Locksmiths called to a car whose keys are lost have to open its lock undamaged and then cut a new key. They need a two-in-one lock pick and decoder for the HU101 keyway: one hand tool that works the wafers until the plug turns, then shows each wafer's depth while still in the lock. It is used outdoors, wet and oily, and travels in a tool wallet. About 2,000 a year will be sold, to the trade only.

The lock fixes these sizes:
- The key is 7.0 × 3.0 mm in section, 34 mm to its shoulder, and the same when turned over.
- There are ten wafer positions, 2.9 mm apart, the deepest 4.5 mm from the key's tip.
- Wafer lugs reach 0.8 mm into both faces. Each is 1.3 mm wide across the key and 1.5 mm long.
- A lug is pushed sideways with 1 to 5 N, in opposite directions on the two faces. Its contact edge has five depths, 0.6 mm apart, from 1.2 mm on one side of the centreline to 1.2 mm on the other.

The maker is a small precision-tool firm. It and its suppliers cast, mould, sinter, press, cut, machine, grind, heat-treat, join, plate and finish metals and plastics, and buy standard hardware.

| Target | Limit |
|---|---|
| Size when stowed | 180 × 30 × 20 mm |
| Mass, hanging from the lock | 55 g |
| Turning effort | 0.1 N m usual; 0.3 N m without lasting bend |
| Finger force on any control | 5 N without damage |
| Press on the rear end, tool in the lock | 10 N without lasting bend |
| Depth steps as shown | at least 1 mm apart |
| Reading error, wafers up to 5 N | a quarter of a depth step |
| Hand let go | nothing swings under its own weight |
| Life | 500 locks |
| Factory cost | €45 |

---

## Two jobs inside a 3 mm blade

The lugs take 0.8 mm from each face, so 1.4 mm is left in the middle for whatever reaches the wafers. Sideways, a lug at its furthest depth needs 1.2 + 1.3 = 2.5 mm from the centreline, and the blade is only 3.5 mm to its edge.

I cut a groove 5.4 mm wide right through the blade. That leaves two rails of 0.8 mm, tied at the tip by a bridge 1.4 mm thick. The groove's mouth flares to 6.2 mm to lead the lugs in.

## Reaching ten wafers

| Option | Result |
|---|---|
| One strip for each position | Ten strips stacked in 1.3 mm would be 0.13 mm thick: too weak to push 5 N sideways |
| One sliding strip for both faces | The two faces need opposite pushes, and teeth on both sides would catch wafers of both |
| Two sliding strips on a fixed pivot | Over 26.1 mm of slide the lever ratio would run from 2 to about 11, so each position needs its own depth scale |
| **Two sliding strips, each carrying its pivot** | The ratio stays the same at all positions |

I take the last. Each lifter is 0.6 mm thick. The two share a space 1.3 mm high, with 0.1 mm of play, so while they lie flat they stay at least 0.05 mm clear of the lugs. The second lifter is the first turned over, which gives the opposite push and saves a part.

A tooth, the feeler, stands 0.7 mm high on each nose and meets one lug while the nose passes beneath the rest. Bending up the nose's tip would save a part, but the bend needs a neck, which takes the room of the rear flank. The tooth needs both flanks to push lugs aside as it slides either way, so it is a separate piece, welded on.

## Making 0.6 mm readable

A direct pointer would show 0.6 mm steps, which is too fine. The feeler is 35 mm ahead of the pivot and the pointer 70.5 mm behind it. The ratio is 2.01, so the steps are 1.2 mm apart. A ratio of 3 would need a pointer arm of 105 mm and a stowed length of about 195 mm, over the limit.

Because the pivot travels with the strip, the five depth lines are straight and parallel across the grid. The ten position lines are arcs of 70.7 mm radius, the path of the pointer. The two pointers stand out on opposite sides, so both grids lie on one face of one plate.

## Guiding and stopping the lifters

Each lifter has a lobe 6.36 mm wide in a slot of 6.4 mm. Its crowns are round for 6° each way, enough for a 5° swing. The slot's ends stop the lobe 0.2 mm beyond the first and last positions and keep the lifter captive.

Behind the slot, a 5.8 mm throat stops the swing at 5° or slightly more; at the two positions nearest the shoulder, the nose on the groove's wall does. The furthest depth needs 4.2°. The rest is about 0.5 mm at the feeler, for the lifter's bending under a stiff wafer.

A closed tunnel for the lobes would be slow to cut, and so eat into the €45 factory cost. I mill an open slot from the back and let the scale plate's tongue close it, so one plate is both cover and scale.

Behind the grids a keeper bridges both tails, 1.4 mm above the plate. It holds them down but lets them slide and swing. Its feet stand outside the plate's edges, because a tail swings out to 12.3 mm of the 13.5 mm there. Each tail is 6 mm wide, and 7.5 mm where the keeper and the plate's end bend it when its knob is drawn out. The wide part starts behind the pointer and grows on the side away from the swing, so it hides neither grid.

## A handle that stows

A fixed handle long enough for a light touch would not go into a 20 mm pocket, and a loose one gets lost. So the tension bar folds over the tool. Raised, it takes 5 N at 60 mm for the full 0.3 N m, and under 2 N for normal work. Two pins carry this into the hinge block as a couple of about 17 N each (300 N mm / 17.3 mm).

The bar must stay where it is left. Spring washers would do this, but they add parts. Instead the fork is cut 18.4 mm wide for a 19 mm block, and a slit ending in a 10 mm hole makes its legs springy. I estimate 13 N of pinch and 8 to 20 N mm of friction. The bar's weight asks for 3.4 N mm (0.10 N × 34 mm).

## Steel that can be welded shut

Wet use calls for stainless. The 10 N press sets the strength: at the rails it gives 10 × 113 / (2 × 0.8 × 3² / 6) = 471 MPa, which would bend soft 304. On a knob drawn right out the same press has an arm of 151 mm and gives 629 MPa. Hardened 420 may crack beside a weld, and the body cannot be hardened once the springy lifters are inside. Cold-rolled 301 needs no heat treatment: half hard yields at 760 MPa, full hard at 965 MPa.

The plate is 1.5 mm thick. At 2 mm it would add 7 g and bring the tool to 57 g, over the limit, and its tongue would stand out of the 1.85 mm seat.

| Piece | Material | Process at 2,000 a year | What that asks of the shape |
|---|---|---|---|
| Body, 1 | 301 half hard, 4 mm | Laser blank, milled from both faces, holes reamed, blade edges and block ends ground | Open pockets, 0.8 mm inside corners |
| Scale plate, 1 | 301 full hard, 1.5 mm | Grids and outline by laser in one set-up, tongue's sides ground | Lines of one width, 0.25 mm |
| Keeper, 1 | 301 half hard, 3 mm | Laser-cut, tumbled | One thickness |
| Lifter, 2 | 301 full hard, 0.6 mm | Laser blank, tail cranked, lobe milled | Bend radius of 4 thicknesses |
| Feeler, 2 | 301 full hard, 0.7 mm | Laser-cut, tumbled | One thickness |
| Knob, 2 | 304 | Turned and knurled from bar | A spigot that can be riveted |
| Tension bar, 1 | 301 full hard, 1.5 mm | Laser blank, both ears bent in one stroke | Ears that curve gently, radius 6 mm |
| Hinge pin, 2 | Stainless | Bought, ISO 2338, 2 × 4 mm | Reamed holes of 2.05 mm |

## Closing it up

1. Weld a feeler to each lifter in a jig that holds the lobe and pointer. Rivet on a knob.
2. Lay the body on its face and put in the upper lifter, then the lower one, turned over.
3. Press the plate's tongue into its seat from the back, with its shoulders against the body. Tack it by laser at the four corners of its wide part.
4. Put the keeper over both tails, with its feet level with the plate's back, and weld them to the plate's edges. Check that both lifters slide and rock freely.
5. Spread the fork 1 mm with a wedge and put it over the block. Push in the pins and weld each to its ear.
6. Try the tool in a lock of known code.

The pins go in last, so the fork only has to spread over the block itself.

## Check against the brief

- **Keyway:** met by the blade's outline, 7 × 3 × 34 mm. The bridge has no play yet: it is as thick as the 1.4 mm between opposite lugs, so its flares must be cut deeper than 0.8 mm. The feelers lie 0.15 mm inside the blade's faces while the lifters lie flat. If either lifter's tail is lifted, the play lets the lower feeler tip about 0.1 mm outwards. A feeler 0.8 mm high would then stand 0.05 mm out; at 0.7 mm it stays 0.05 mm inside.
- **Ten positions:** met. The lifters slide 26.5 mm and need 26.1 mm.
- **Five depths at 5 N:** to be tested. I estimate 0.18 mm of travel to spare at the deepest wafer, and only 0.05 mm if the shank is cut 0.1 mm full.
- **Stowed size:** met with both lifters pushed in, 161 × 29 × 15.3 mm over the knobs. With a lifter drawn out the tool is 187 mm long, over the 180 mm limit, and only friction keeps the lifters in. That stays open until the keeper's leaf holds them.
- **Mass:** met, 50 g of the 55 g allowed, before the keeper's leaf is added.
- **0.3 N m:** to be tested. I estimate up to 420 MPa in the blade, against 760.
- **5 N on any control:** to be tested sideways on a knob. The lifter's neck sees 5 × 90.6 / (0.6 × 3.28² / 6) = 421 MPa before any stress raiser. Drawn right out, the thin tail may buckle sideways at an estimated 6.5 N. Met if the upper knob is lifted off the plate. Without the keeper, even at a full 6 mm width the tail would see 5 × 87.5 / (6 × 0.6² / 6) = 1,215 MPa, over its yield of 965. The keeper leaves an arm of 38.6 mm to a knob drawn right out, which gives 5 × 38.6 / (7.5 × 0.6² / 6) = 429 MPa. It costs a part and 1 g. With the bar pushed against its stop, each ear sees 5 × 65.8 / 2 / (2.3 × 1.5² / 6) = 191 MPa against 965; the welds to the pins have to be tested.
- **10 N on the rear end:** met on the plate, with 471 MPa in the rails against 760, and 238 MPa in the plate's waist against 965. Met on the lifters' tails too. A knob drawn right out stands 36 mm behind the plate and 38.6 mm behind the keeper, so tails 6 mm wide would see up to 10 × 38.6 / (6 × 0.6² / 6) = 1,072 MPa. At 7.5 mm they see 858 MPa against 965. The keeper then holds a tail with about 10 × 36 / 5.5 = 65 N, which gives 65 × 27 / 4 / (3 × 1.5² / 6) = 390 MPa in its bridge, against 760. Its feet are only 1 mm thick and the weld seams soften them, so their bending has still to be worked out.
- **Depth steps:** met, 1.2 mm against at least 1 mm.
- **Reading error:** to be tested. The pointer runs on by an estimated 0.44 mm per newton on the knob, so with lines placed for an unloaded pointer a quarter step would hold only up to 0.7 N there, or 2.3 N on the wafer. Force on the bar also shifts the reading. The user must read with a finger that only just moves the wafer, and the bar let go. The depth lines therefore lie 0.45 mm further out, the way the pointer runs on: the run-on at 3 N on the wafer, 3 × 35 / 118.3 × 0.44 = 0.39 mm, and the lobe's shift to one wall of its slot, 0.02 × 105.5 / 35 = 0.06 mm. From 1 to 5 N that leaves ±0.26 mm of the 0.3 mm allowed, so the run-on has to be measured before the lines are cut, and what other play adds has to be tested.
- **Nothing swings:** to be tested for the bar, with oil in its hinge too, on the friction estimate above. Missed for the lifters, which slide and rock freely: with the tool on edge they can swing to their stops. The keeper must also press lightly on each tail, with a fixed leaf between the two: pressed as a stack, each would be dragged by the other as hard as it is held. The tails lie flat on each other, so room for the leaf has to be worked out, and how hard to press has to be tested.
- **500 locks:** to be tested. Stainless runs on stainless, and the lifters are welded in and cannot be replaced. If the lobes gall or wear loose before then, they need a hard coating.
- **Cost:** not costed. Quotes for the pieces, welding and assembly at 2,000 a year have to be added up before release. One lifter used twice, laser blanks without dies, an open slot and a cover that is also the scale all serve it.

The lobe's 0.04 mm of play is small for milled parts, so lifters are gauged before the plate goes on. Behind the block the tails are free to bend sideways, and between it and the keeper they can still bow off the plate.

## Still open

The model below does not have these yet, and they hold up its release:
- the keeper's leaf, and its light pressure on each tail
- play between the bridge and the lugs

design.py (build123d, millimetres) builds the pieces and their assembly, and ends with product, the parts list, where each made piece names the folder of its shop programs. Its other words: bodies: what moves as one, the first standing still; joins: how the copies of a body hold; joints: a tree, each at 0 in the pose drawn; holds_by: the pair that keeps a setting, or hand, or load; stops: copies that meet at the end of a range; order: each copy with the way it comes from, and how far; show: about six seconds of the product at work; stands: false if it is held, hung or bolted down; set: formed after fitting; yearly: how many are made in a year; spec: the ratings, loads, sizes and flows of such a product.

FILE: design.py
"""Two-in-one pick and decoder for a vehicle wafer lock. x runs from the blade's tip to the knobs."""
from math import asin, atan2, cos, degrees, hypot, radians, sin, sqrt, tan

from build123d import *


# Body: z = 0 is its back
BLADE_W, BLADE_T = 7, 3  # nominal section of an HU101 key
BODY_T = 4  # behind the blade, with which its face is flush
BLADE_END, NECK_END, SLEEVE_END, BLOCK_END = 34, 50, 64, 70.3
NECK_W, SLEEVE_W, BLOCK_W = 8, 11.5, 19
TIP_R = 0.5
GROOVE_W, GROOVE_END = 5.4, 35.3  # both rails are made as narrow as the +y one, which leaves a lug 1.5 of room at depth 1
LEAD_W, LEAD_DEPTH = 6.2, 0.8  # the lugs' way in, over the bridge and over both noses
BRIDGE = 1.6  # ties the two rails together at the tip
CORNER_R = 0.8  # inside corners of all pockets
SLOT_W, SLOT_H = 6.4, 1.3  # the lobes run in it, midway in the blade's thickness
THROAT_W, THROAT_END, MOUTH_W = 5.8, 67.2, 11.4  # behind the slot
SEAT_W, SEAT_START, SEAT_STEP = 9.5, 35.5, 52  # seat of the plate's tongue
HINGE_X, HINGE_D, HINGE_DEPTH = 68.5, 2.05, 3  # reamed for the pins
PIN_D, PIN_L, PIN_CHAMFER = 2, 4, 0.2
RUN_OUT = 3  # open pockets are drawn this far past the body

# Levers and grid
POSITIONS, PITCH = 10, 2.9
DEPTH_PITCH, FIRST_DEPTH = 1.2, 10.2 + 0.45  # the lines lie further out by what a pointer runs on at 3 N on the wafer
PIVOT_X, OVERRUN = 39.5, 0.2  # the lobe at the deepest wafer, and its spare travel
FEELER_ARM, POINTER_ARM, POINTER_Y = 35, 70.5, 5.1
SWING = 5  # degrees; far enough past depth 1 for a lifter that bends under its wafer
STROKE = (POSITIONS - 1) * PITCH
LINE_W, LINE_DEPTH = 0.25, 0.3
ARC_START, ARC_SHORT, ARC_LONG = 2, 11, 13
OWN_POSITIONS = {1: (1, 2, 5, 6, 9, 10), -1: (3, 4, 7, 8)}  # the shorter lines of each side
FAN_START, FAN_LONG, FAN_SHORT, FAN_RISE = 136, 142, 140, (1, 0.5, 0, 0, 0)  # five depths

# Scale plate: z = 0 is its back
PLATE_T = 1.5
PLATE_START, PLATE_END, PLATE_W = 109, 148, 27
PLATE_FRONT_R, PLATE_REAR_R = 1.2, 2.5
WAIST_X, WAIST_W = 74.5, 7  # before it is rounded
STEM_START, STEM_W = 79, 13  # its width at the block; it regains this under the bar
TONGUE_PLAY, END_PLAY = 0.005, 0.2  # a ground push fit, which locates the grids and props the slot's walls as the welds shrink; its ends stay clear

# Keeper: its origin is on the plate's back, at the keeper's front
KEEPER_X, KEEPER_L, KEEPER_T = 142.5, 3, 1.5  # between the leaders and the plate's round corners
KEEPER_GAP, KEEPER_FOOT = 1.4, 1  # room for both tails; the feet stand outside the plate, clear of their swing

# Lifter: its origin is the middle of the lobe
LIFTER_T, LIFTER_GAP = 0.6, 0.03
LOBE_D, CROWN = SLOT_W - 0.04, 6  # round for so many degrees each way; its corners, too steep to wedge, stop the slide
BACK_Y, KNEE_X, KNEE_Y = 2.6, -12.5, -1.5  # the nose's straight edge, and its widest place
NOTCH, NOTCH_END = 0.6, -5  # the notch behind the knee is kept shallow, so that the nose stays stiff
SHANK_START, SHANK_END, SHANK_BACK, TAIL_START = 2, 29.2, 2.8, 31.5
SHANK_R, ROOT_R = 3, 0.2  # blends at the shank's neck and at the lobe
TAIL_W, KNOB_X = 6, 118.3
SWELL_START, SWELL_END, SWELL = 72, 91, 1.5  # the tail is wider where keeper and plate bend it, with its knob drawn out
BARB_L, BARB_FREE, BARB_Y, BARB_TIP, BARB_R = 12, 3, 5.7, 0.4, 0.5  # the pointer
BEND_R = 4 * LIFTER_T
CRANK_X, CRANK_ANGLE, CRANK_L = 111, 15, 2.5  # keeps the rivet's head off the other lifter

# Feeler: its origin is the middle of its land
LAND_Y, LAND_L = 1.35, 0.5
FEELER_L, FEELER_T = 3.8, 0.7  # fits between the lugs on either side of the one that it lifts

# Knob
KNOB_D, KNOB_H, KNOB_CHAMFER = 5.8, 6.2, 0.3
KNURLS, KNURL_DEPTH = 24, 0.2
SPIGOT_D, HEAD_D, HEAD_H = 2.5, 4, 0.4

# Tension bar: its origin is on the hinge's axis
BAR_T, BAR_W, BAR_L, BAR_R = 1.5, 16.5, 65.8, 2.5
FORK_W, FORK_ROOT, FORK_END, FORK_SLOPE, FORK_R = 23, 5.9, 10.5, 1.8, 1  # as cut: the block spreads the fork
SLIT_W, EYE_D, EYE_X = 3, 10, 46.8
PINCH = 0.3  # the fork is a spring: each ear is drawn this far into the block, which it grips with 13 N
EAR_ANGLE, EAR_R, EAR_L, EAR_OVER, EAR_TIP_R = 20, 4 * BAR_T, 0.9, 0.7, 1  # each ear curves down over its pin
HEEL = 0.7  # a step inside each ear, which lands on the block when the bar is raised

MIDDLE_Z = BODY_T - BLADE_T / 2
FLOOR_Z, ROOF_Z = MIDDLE_Z - SLOT_H / 2, MIDDLE_Z + SLOT_H / 2
NOSE_L = FEELER_ARM + FEELER_L / 2
FORK_GAP = BLOCK_W - 2 * PINCH
EAR_RUN = EAR_L * cos(radians(EAR_ANGLE)) + (EAR_R - PIN_D / 2) * sin(radians(EAR_ANGLE))
BAR_UNDER = EAR_L * sin(radians(EAR_ANGLE)) + EAR_R - (EAR_R - PIN_D / 2) * cos(radians(EAR_ANGLE))
CRANK_END = CRANK_X + CRANK_L * cos(radians(CRANK_ANGLE)) + (2 * BEND_R + LIFTER_T) * sin(radians(CRANK_ANGLE))
CRANK_RISE = CRANK_L * sin(radians(CRANK_ANGLE)) + (2 * BEND_R + LIFTER_T) * (1 - cos(radians(CRANK_ANGLE)))


def symmetric(half):
    """A face from the corners (x, y) or (x, y, radius) of its +y half, in order along x."""
    return rounded([(x, -y, *r) for x, y, *r in half] + half[::-1])


def rounded(corners):
    """A face from its corners (x, y) or (x, y, radius), counter-clockwise."""
    with BuildSketch(mode=Mode.PRIVATE) as shape:
        Polygon(*[c[:2] for c in corners], align=None)
        for x, y, radius in (c for c in corners if len(c) == 3):
            fillet(shape.vertices().sort_by_distance((x, y, 0))[0], radius)
    return shape.face()


def body_outline(blade_w=BLADE_W, block_w=BLOCK_W, end=BLOCK_END):
    steps = [(BLADE_END, blade_w, NECK_W), (NECK_END, NECK_W, SLEEVE_W), (SLEEVE_END, SLEEVE_W, block_w)]
    return symmetric([(0, blade_w / 2, TIP_R), *[(x, w / 2) for x, *widths in steps for w in widths], (end, block_w / 2)])


def groove():
    """Right through the blade: the track for the wafers' lugs on both faces, with the noses between them."""
    end = GROOVE_END - GROOVE_W / 2
    with BuildSketch(mode=Mode.PRIVATE) as shape:
        add(symmetric([(BRIDGE, GROOVE_W / 2, CORNER_R), (end, GROOVE_W / 2)]))
        with Locations((end, 0)):
            Circle(GROOVE_W / 2)
    return shape.face()


def lead_in():
    """The groove's mouth, flared to both sides."""
    return symmetric([(-RUN_OUT, LEAD_W / 2), (0, LEAD_W / 2), (BRIDGE, GROOVE_W / 2), (BRIDGE + RUN_OUT, GROOVE_W / 2)])


def channel():
    """The lifters' room: groove, pivot slot, throat and mouth."""
    lobe_l = (LOBE_D - 2 * CORNER_R) * sin(radians(CROWN)) + 2 * CORNER_R
    with BuildSketch(mode=Mode.PRIVATE) as shape:
        add(symmetric([(BRIDGE, GROOVE_W / 2, CORNER_R), (PIVOT_X, GROOVE_W / 2), (PIVOT_X, THROAT_W / 2), (THROAT_END, THROAT_W / 2),
                       (BLOCK_END, MOUTH_W / 2), (BLOCK_END + RUN_OUT, MOUTH_W / 2)]))
        with Locations((PIVOT_X + STROKE / 2, 0)):
            RectangleRounded(STROKE + 2 * OVERRUN + lobe_l, SLOT_W, CORNER_R)
    return shape.face()


def seat(play=0, back=0, end=BLOCK_END + RUN_OUT):
    narrow, wide = SLOT_W / 2 - play, SEAT_W / 2 - play
    return symmetric([(SEAT_START + back, narrow, CORNER_R + back), (SEAT_STEP + back, narrow), (SEAT_STEP + back, wide, CORNER_R + back), (end, wide)])


def make_body():
    with BuildPart() as body:
        extrude(body_outline(), BODY_T)
        extrude(symmetric([(0, BLADE_W / 2), (BLADE_END, BLADE_W / 2)]), BODY_T - BLADE_T, mode=Mode.SUBTRACT)
        extrude(groove(), BODY_T, mode=Mode.SUBTRACT)
        for z in (BODY_T - BLADE_T, BODY_T - LEAD_DEPTH):  # alike on both faces, as the key is
            extrude(Pos(Z=z) * lead_in(), LEAD_DEPTH, mode=Mode.SUBTRACT)
        extrude(channel(), ROOF_Z, mode=Mode.SUBTRACT)
        extrude(seat(), FLOOR_Z, mode=Mode.SUBTRACT)
        with Locations(*[Location((HINGE_X, side * BLOCK_W / 2, BODY_T / 2), (-90 * side, 0, 0)) for side in (1, -1)]):
            Hole(HINGE_D / 2, HINGE_DEPTH)
    return body.part


def plate_outline(play=TONGUE_PLAY):
    with BuildSketch(mode=Mode.PRIVATE) as shape:
        add(seat(play, END_PLAY, BLOCK_END))
        add(symmetric([(BLOCK_END, STEM_W / 2), (WAIST_X, WAIST_W / 2, PLATE_REAR_R), (STEM_START, STEM_W / 2, PLATE_REAR_R), (PLATE_START, STEM_W / 2, PLATE_FRONT_R),
                       (PLATE_START, PLATE_W / 2, PLATE_FRONT_R), (PLATE_END, PLATE_W / 2, PLATE_REAR_R)]))
    return shape.face()


def grid_lines():
    """Each position line is the arc that the pointer sweeps; each depth line ends in a leader."""
    radius, lines = hypot(POINTER_ARM, POINTER_Y), []
    for side, own in OWN_POSITIONS.items():
        for number in range(1, POSITIONS + 1):
            pivot, reach = PIVOT_X + (POSITIONS - number) * PITCH, ARC_SHORT if number in own else ARC_LONG
            lines.append(Edge.make_three_point_arc(*[(pivot + sqrt(radius**2 - y**2), side * y) for y in (ARC_START, FIRST_DEPTH / 2, reach)]))
        for k, rise in enumerate(FAN_RISE):
            y = FIRST_DEPTH - k * DEPTH_PITCH
            corners = [(PLATE_START, side * y), (FAN_START, side * y), (FAN_SHORT if k % 2 else FAN_LONG, side * (y + rise))]
            lines.append(Wire.make_polygon(corners if rise else corners[::2], close=False))
    return lines


def make_scale_plate():
    with BuildPart() as plate:
        extrude(plate_outline(), PLATE_T)
        with BuildSketch(Plane.XY.offset(PLATE_T)):
            for line in grid_lines():
                SlotArc(line, LINE_W)
        extrude(amount=-LINE_DEPTH, mode=Mode.SUBTRACT)
    return plate.part


def make_keeper():
    """A bridge over both tails, with a foot at each edge of the plate."""
    under, align = PLATE_T + KEEPER_GAP, (Align.MIN, Align.CENTER, Align.MIN)
    with BuildPart() as keeper:
        Box(KEEPER_L, PLATE_W + 2 * KEEPER_FOOT, under + KEEPER_T, align=align)
        Box(KEEPER_L, PLATE_W, under, align=align, mode=Mode.SUBTRACT)
        fillet(keeper.edges().filter_by(Axis.X).group_by(Axis.Z)[-1], KEEPER_FOOT)
    return keeper.part


def lifter_outline():
    """The flat of the lifter, up to the tail's crank. The shank tapers so that, fully swung, it meets the throat."""
    half, root, under = TAIL_W / 2, POINTER_ARM - BARB_FREE, POINTER_Y - BARB_TIP / 2
    neck = THROAT_W / 2 / cos(radians(SWING)) - SHANK_END * tan(radians(SWING))
    with BuildSketch(mode=Mode.PRIVATE) as shape:
        add(rounded([(-NOSE_L, LAND_Y, BARB_R), (KNEE_X, KNEE_Y), (KNEE_X + NOTCH, KNEE_Y + NOTCH, 2 * BARB_R),  # nose
                     (NOTCH_END, KNEE_Y, SHANK_R), (0, -BACK_Y),
                     (2 * SHANK_START, -SHANK_BACK), (SHANK_END, -SHANK_BACK), (TAIL_START, -half),  # shank
                     (SWELL_START, -half), (SWELL_START + 2 * SWELL, -half - SWELL), (SWELL_END - 2 * SWELL, -half - SWELL), (SWELL_END, -half),
                     (CRANK_X, -half), (CRANK_X, half),  # tail
                     (root, half, BARB_R), (root, under, BARB_R), (POINTER_ARM, under), (POINTER_ARM, under + BARB_TIP),  # pointer
                     (root - 2 * BARB_R, BARB_Y, half), (POINTER_ARM - BARB_L, half),
                     (TAIL_START, half, BARB_R), (SHANK_END, neck, SHANK_R), (SHANK_START, BACK_Y), (-NOSE_L, BACK_Y)]))
        for angle in (90, 270):  # the lobe's two crowns
            SlotArc(Edge.make_circle(LOBE_D / 2 - CORNER_R, start_angle=angle - CROWN, end_angle=angle + CROWN), 2 * CORNER_R)
        fillet([v for v in shape.vertices() if CORNER_R < abs(v.X) < SHANK_START], ROOT_R)
    return shape.face()


def tail_end(start, knob_x):
    """The round end of the tail, with the hole for the knob's spigot."""
    with BuildSketch(mode=Mode.PRIVATE) as shape, Locations((knob_x, 0)):
        Rectangle(knob_x - start, TAIL_W, align=(Align.MAX, Align.CENTER))
        Circle(TAIL_W / 2)
        Circle(SPIGOT_D / 2, mode=Mode.SUBTRACT)
    return shape.face()


def make_lifter():
    with BuildPart() as lifter:
        extrude(lifter_outline(), LIFTER_T)
        rear, bend = lifter.faces().sort_by(Axis.X)[-1], Axis((CRANK_X, 0, LIFTER_T + BEND_R), (0, -1, 0))
        revolve(rear, bend, CRANK_ANGLE)
        extrude(rear.rotate(bend, CRANK_ANGLE), CRANK_L)
        extrude(Pos(Z=CRANK_RISE) * tail_end(CRANK_END, KNOB_X), LIFTER_T)
        revolve(Pos(CRANK_END - CRANK_X, 0, CRANK_RISE) * rear, Axis((CRANK_END, 0, CRANK_RISE - BEND_R), (0, -1, 0)), CRANK_ANGLE)
    return lifter.part


def feeler_outline():
    """Both flanks run out to the nose's back edge, so they push a lug aside wherever it rests."""
    return rounded([(-LAND_L / 2, 0), (LAND_L / 2, 0), (FEELER_L / 2, BACK_Y - LAND_Y), (-FEELER_L / 2, BACK_Y - LAND_Y)])


def make_feeler():
    with BuildPart() as feeler:
        extrude(feeler_outline(), FEELER_T)
    return feeler.part


def make_knob():
    """Stands on its lifter at z = 0; the spigot is drawn as riveted."""
    with BuildPart() as knob:
        with BuildSketch():
            Circle(KNOB_D / 2)
        extrude(amount=KNOB_H)
        chamfer(knob.edges().sort_by(Axis.Z)[-1], KNOB_CHAMFER)
        with BuildSketch(), PolarLocations(KNOB_D / 2, KNURLS):
            RegularPolygon(KNURL_DEPTH, 4)
        extrude(amount=KNOB_H, mode=Mode.SUBTRACT)
        with Locations((0, 0, -LIFTER_T / 2)):
            Cylinder(SPIGOT_D / 2, LIFTER_T)
        with Locations((0, 0, -LIFTER_T - HEAD_H / 2)):
            Cylinder(HEAD_D / 2, HEAD_H)
    return knob.part


def bar_outline():
    """The flat of the bar, behind the bends of its ears."""
    heel = FORK_GAP / 2 - HEEL
    with BuildSketch(mode=Mode.PRIVATE) as shape:
        add(symmetric([(EAR_RUN, FORK_W / 2), (FORK_END, FORK_W / 2, BAR_R), (FORK_END + FORK_SLOPE, BAR_W / 2, BAR_R), (BAR_L, BAR_W / 2, BAR_R)]))
        add(symmetric([(0, heel), (FORK_ROOT, heel, FORK_R), (FORK_ROOT, SLIT_W / 2, FORK_R), (EYE_X, SLIT_W / 2)]), mode=Mode.SUBTRACT)
        with Locations((EYE_X, 0)):
            Circle(EYE_D / 2, mode=Mode.SUBTRACT)
    return shape.face()


def ear_tip():
    """The straight end of the +y ear, which lies on its pin at x = 0."""
    return rounded([(-EAR_OVER, FORK_GAP / 2), (EAR_L, FORK_GAP / 2), (EAR_L, FORK_W / 2), (-EAR_OVER, FORK_W / 2, EAR_TIP_R)])


def make_tension_bar():
    with BuildPart() as bar:
        tip = extrude(Rot(Y=-EAR_ANGLE) * Pos(Z=PIN_D / 2) * ear_tip(), BAR_T)
        revolve(tip.faces().sort_by(Axis.X)[-1], Axis((EAR_RUN, 0, BAR_UNDER - EAR_R), (0, 1, 0)), EAR_ANGLE)
        mirror(about=Plane.XZ)
        extrude(Pos(Z=BAR_UNDER) * bar_outline(), BAR_T)
    return bar.part


def make_hinge_pin():
    """ISO 2338 dowel pin."""
    with BuildPart() as pin:
        Cylinder(PIN_D / 2, PIN_L, align=(Align.CENTER, Align.CENTER, Align.MIN))
        chamfer(pin.edges().filter_by(GeomType.CIRCLE), PIN_CHAMFER)
    return pin.part


# Heights in the product: it is held with the lower knob's end at z = 0
LOWER_Z = KNOB_H + CRANK_RISE + LIFTER_T
UPPER_Z = LOWER_Z + LIFTER_GAP
BACK_Z = LOWER_Z + LIFTER_GAP / 2 - MIDDLE_Z
HINGE_Z = BACK_Z + BODY_T / 2

if __name__ == "__main__":
    lifter, feeler, knob, pin = make_lifter(), make_feeler(), make_knob(), make_hinge_pin()
    upper, lower = Location((PIVOT_X, 0, UPPER_Z)), Location((PIVOT_X, 0, LOWER_Z), (180, 0, 0))
    assembly = Compound(children=[
        Location((0, 0, BACK_Z)) * make_body(),  # Body-1
        Location((0, 0, BACK_Z + FLOOR_Z - PLATE_T)) * make_scale_plate(),  # Scale plate-1
        Location((KEEPER_X, 0, BACK_Z + FLOOR_Z - PLATE_T)) * make_keeper(),  # Keeper-1
        *[place * lifter for place in (upper, lower)],  # Lifter
        *[place * Pos(-FEELER_ARM, LAND_Y, LIFTER_T) * feeler for place in (upper, lower)],  # Feeler
        *[place * Pos(KNOB_X, 0, CRANK_RISE + LIFTER_T) * knob for place in (upper, lower)],  # Knob
        Location((HINGE_X, 0, HINGE_Z)) * make_tension_bar(),  # Tension bar-1
        *[Location((HINGE_X, side * FORK_W / 2, HINGE_Z), (90 * side, 0, 0)) * pin for side in (1, -1)],  # Hinge pin
    ])

# The bar folds until it lies on the upper lifter, and opens until its heels stand on the block
BAR_SHUT = -degrees(asin((HINGE_Z + BAR_UNDER - UPPER_Z - LIFTER_T) / BAR_L))
BAR_OPEN = 180 - degrees(atan2(BAR_UNDER + BAR_T, EAR_RUN) + asin(BODY_T / 2 / hypot(BAR_UNDER + BAR_T, EAR_RUN)))
TRAVEL = {"slide": [-OVERRUN, STROKE + OVERRUN], "turn": [-degrees((GROOVE_W / 2 - BACK_Y) / NOSE_L), SWING]}
# The swing that brings a pointer onto each depth line
READS = [degrees(asin((FIRST_DEPTH - k * DEPTH_PITCH) / hypot(POINTER_ARM, POINTER_Y)) - atan2(POINTER_Y, POINTER_ARM)) for k in range(len(FAN_RISE))]

product = {
    "name": "Two-in-one lock pick and decoder",
    "yearly": 2000,

    "pieces": {
        "Body": {"folder": "body", "material": "stainless spring steel 301", "finish": "polished stainless steel"},  # half hard, yields at 760 MPa
        "Scale plate": {"folder": "scale_plate", "material": "stainless spring steel 301", "finish": "stainless steel"},  # full hard, 965 MPa
        "Keeper": {"folder": "keeper", "material": "stainless spring steel 301", "finish": "stainless steel"},  # half hard, 760 MPa
        "Lifter": {"folder": "lifter", "material": "stainless spring steel 301", "finish": "polished stainless steel"},  # full hard, 965 MPa
        "Feeler": {"folder": "feeler", "material": "stainless spring steel 301", "finish": "polished stainless steel"},
        "Knob": {"folder": "knob", "material": "stainless steel 304", "finish": "polished stainless steel", "set": True},
        "Tension bar": {"folder": "tension_bar", "material": "stainless spring steel 301", "finish": "stainless steel"},  # full hard, 965 MPa
        "Hinge pin": {"bought": f"ISO2338 {PIN_D}x{PIN_L}", "material": "stainless steel 304", "finish": "stainless steel"},
    },
    "bodies": {"frame": ["Body-1", "Scale plate-1", "Keeper-1"], "upper lifter": ["Lifter-1", "Feeler-1", "Knob-1"], "lower lifter": ["Lifter-2", "Feeler-2", "Knob-2"],
               "bar": ["Tension bar-1", "Hinge pin-1", "Hinge pin-2"]},
    "joins": [["Scale plate-1", "Body-1", "weld"],  # four laser tacks, 3 long and 0.8 deep, at the corners of the seat's wide part, from the back
              ["Keeper-1", "Scale plate-1", "weld"],  # a laser seam along each foot, from the back
              ["Feeler-1", "Lifter-1", "weld"], ["Feeler-2", "Lifter-2", "weld"],  # two laser spots, in a jig that sets the land by lobe and pointer
              ["Knob-1", "Lifter-1", "stake"], ["Knob-2", "Lifter-2", "stake"],
              ["Hinge pin-1", "Tension bar-1", "weld"], ["Hinge pin-2", "Tension bar-1", "weld"]],  # a laser fillet on each side of the pin, under the ear
    "joints": [
        {"name": "bar", "type": "hinge", "on": "frame", "moves": "bar", "at": [HINGE_X, 0, HINGE_Z], "axis": [0, -1, 0],
         "range": [BAR_SHUT, BAR_OPEN], "holds_by": ["Tension bar-1", "Body-1"]},
        {"name": "upper", "type": "turn-slide", "on": "frame", "moves": "upper lifter", "at": [PIVOT_X, 0, UPPER_Z], "axis": [1, 0, 0],
         "about": [0, 0, 1], "range": TRAVEL, "holds_by": "hand"},
        {"name": "lower", "type": "turn-slide", "on": "frame", "moves": "lower lifter", "at": [PIVOT_X, 0, LOWER_Z], "axis": [1, 0, 0],
         "about": [0, 0, -1], "range": TRAVEL, "holds_by": "hand"},
    ],
    "stops": [{"joint": "bar", "at": BAR_SHUT, "between": ["Tension bar-1", "Lifter-1"]},
              {"joint": "bar", "at": BAR_OPEN, "between": ["Tension bar-1", "Body-1"]},
              *[{"joint": f"{joint}.{way}", "at": end, "between": [copy, "Body-1"]}
                for joint, copy in (("upper", "Lifter-1"), ("lower", "Lifter-2")) for way, ends in TRAVEL.items() for end in ends]],
    "order": [
        {"put": ["Body-1"]},
        *[step for n, way, name in ((1, 1, "upper"), (2, -1, "lower")) for step in (
            {"group": name, "steps": [{"put": [f"Lifter-{n}"]}, *[{"put": [f"{piece}-{n}"], "from": [0, 0, way], "travel": 5} for piece in ("Feeler", "Knob")]]},
            {"put": [f"@{name}"], "from": [0, 0, -1], "travel": 15})],
        {"put": ["Scale plate-1"], "from": [0, 0, -1], "travel": 10},
        {"put": ["Keeper-1"], "from": [0, 0, 1], "travel": 10},
        {"put": ["Tension bar-1"], "from": [0, 0, 1], "travel": 10},  # a wedge in the slit spreads the fork 1 mm (440 MPa at the eye); the pins go in afterwards
        {"put": ["Hinge pin-1"], "from": [0, 1, 0], "travel": 5},
        {"put": ["Hinge pin-2"], "from": [0, -1, 0], "travel": 5},
    ],

    "show": [{"move": {"bar": 90}, "seconds": 1},
             {"move": {"upper.turn": READS[0]}, "seconds": 0.5}, {"move": {"upper.turn": 0}, "seconds": 0.4},
             {"move": {"upper.slide": 8 * PITCH, "lower.slide": 3 * PITCH}, "seconds": 1},
             {"move": {"upper.turn": READS[2], "lower.turn": READS[1]}, "seconds": 0.6}, {"move": {"upper.turn": 0, "lower.turn": 0}, "seconds": 0.5},
             {"move": {"upper.slide": 0, "lower.slide": 0}, "seconds": 1}, {"move": {"bar": 0}, "seconds": 1}],
    "stands": False,
    "spec": {"size": [161, 29, None], "grams": 50,
             "loads": [{"on": "Tension bar-1", "newtons": 5, "way": [0, 1, 0], "at": [HINGE_X, 0, HINGE_Z + 60]},  # 0.3 N m on hinge and blade, from the raised bar
                       {"on": "Scale plate-1", "newtons": 10, "way": [0, 0, -1], "at": [PLATE_END - 2, 0, BACK_Z + FLOOR_Z]},
                       {"joint": "bar", "newtons": 10}, {"joint": "upper.turn", "newtons": 5}, {"joint": "lower.turn", "newtons": 5}]},  # fingertips
}
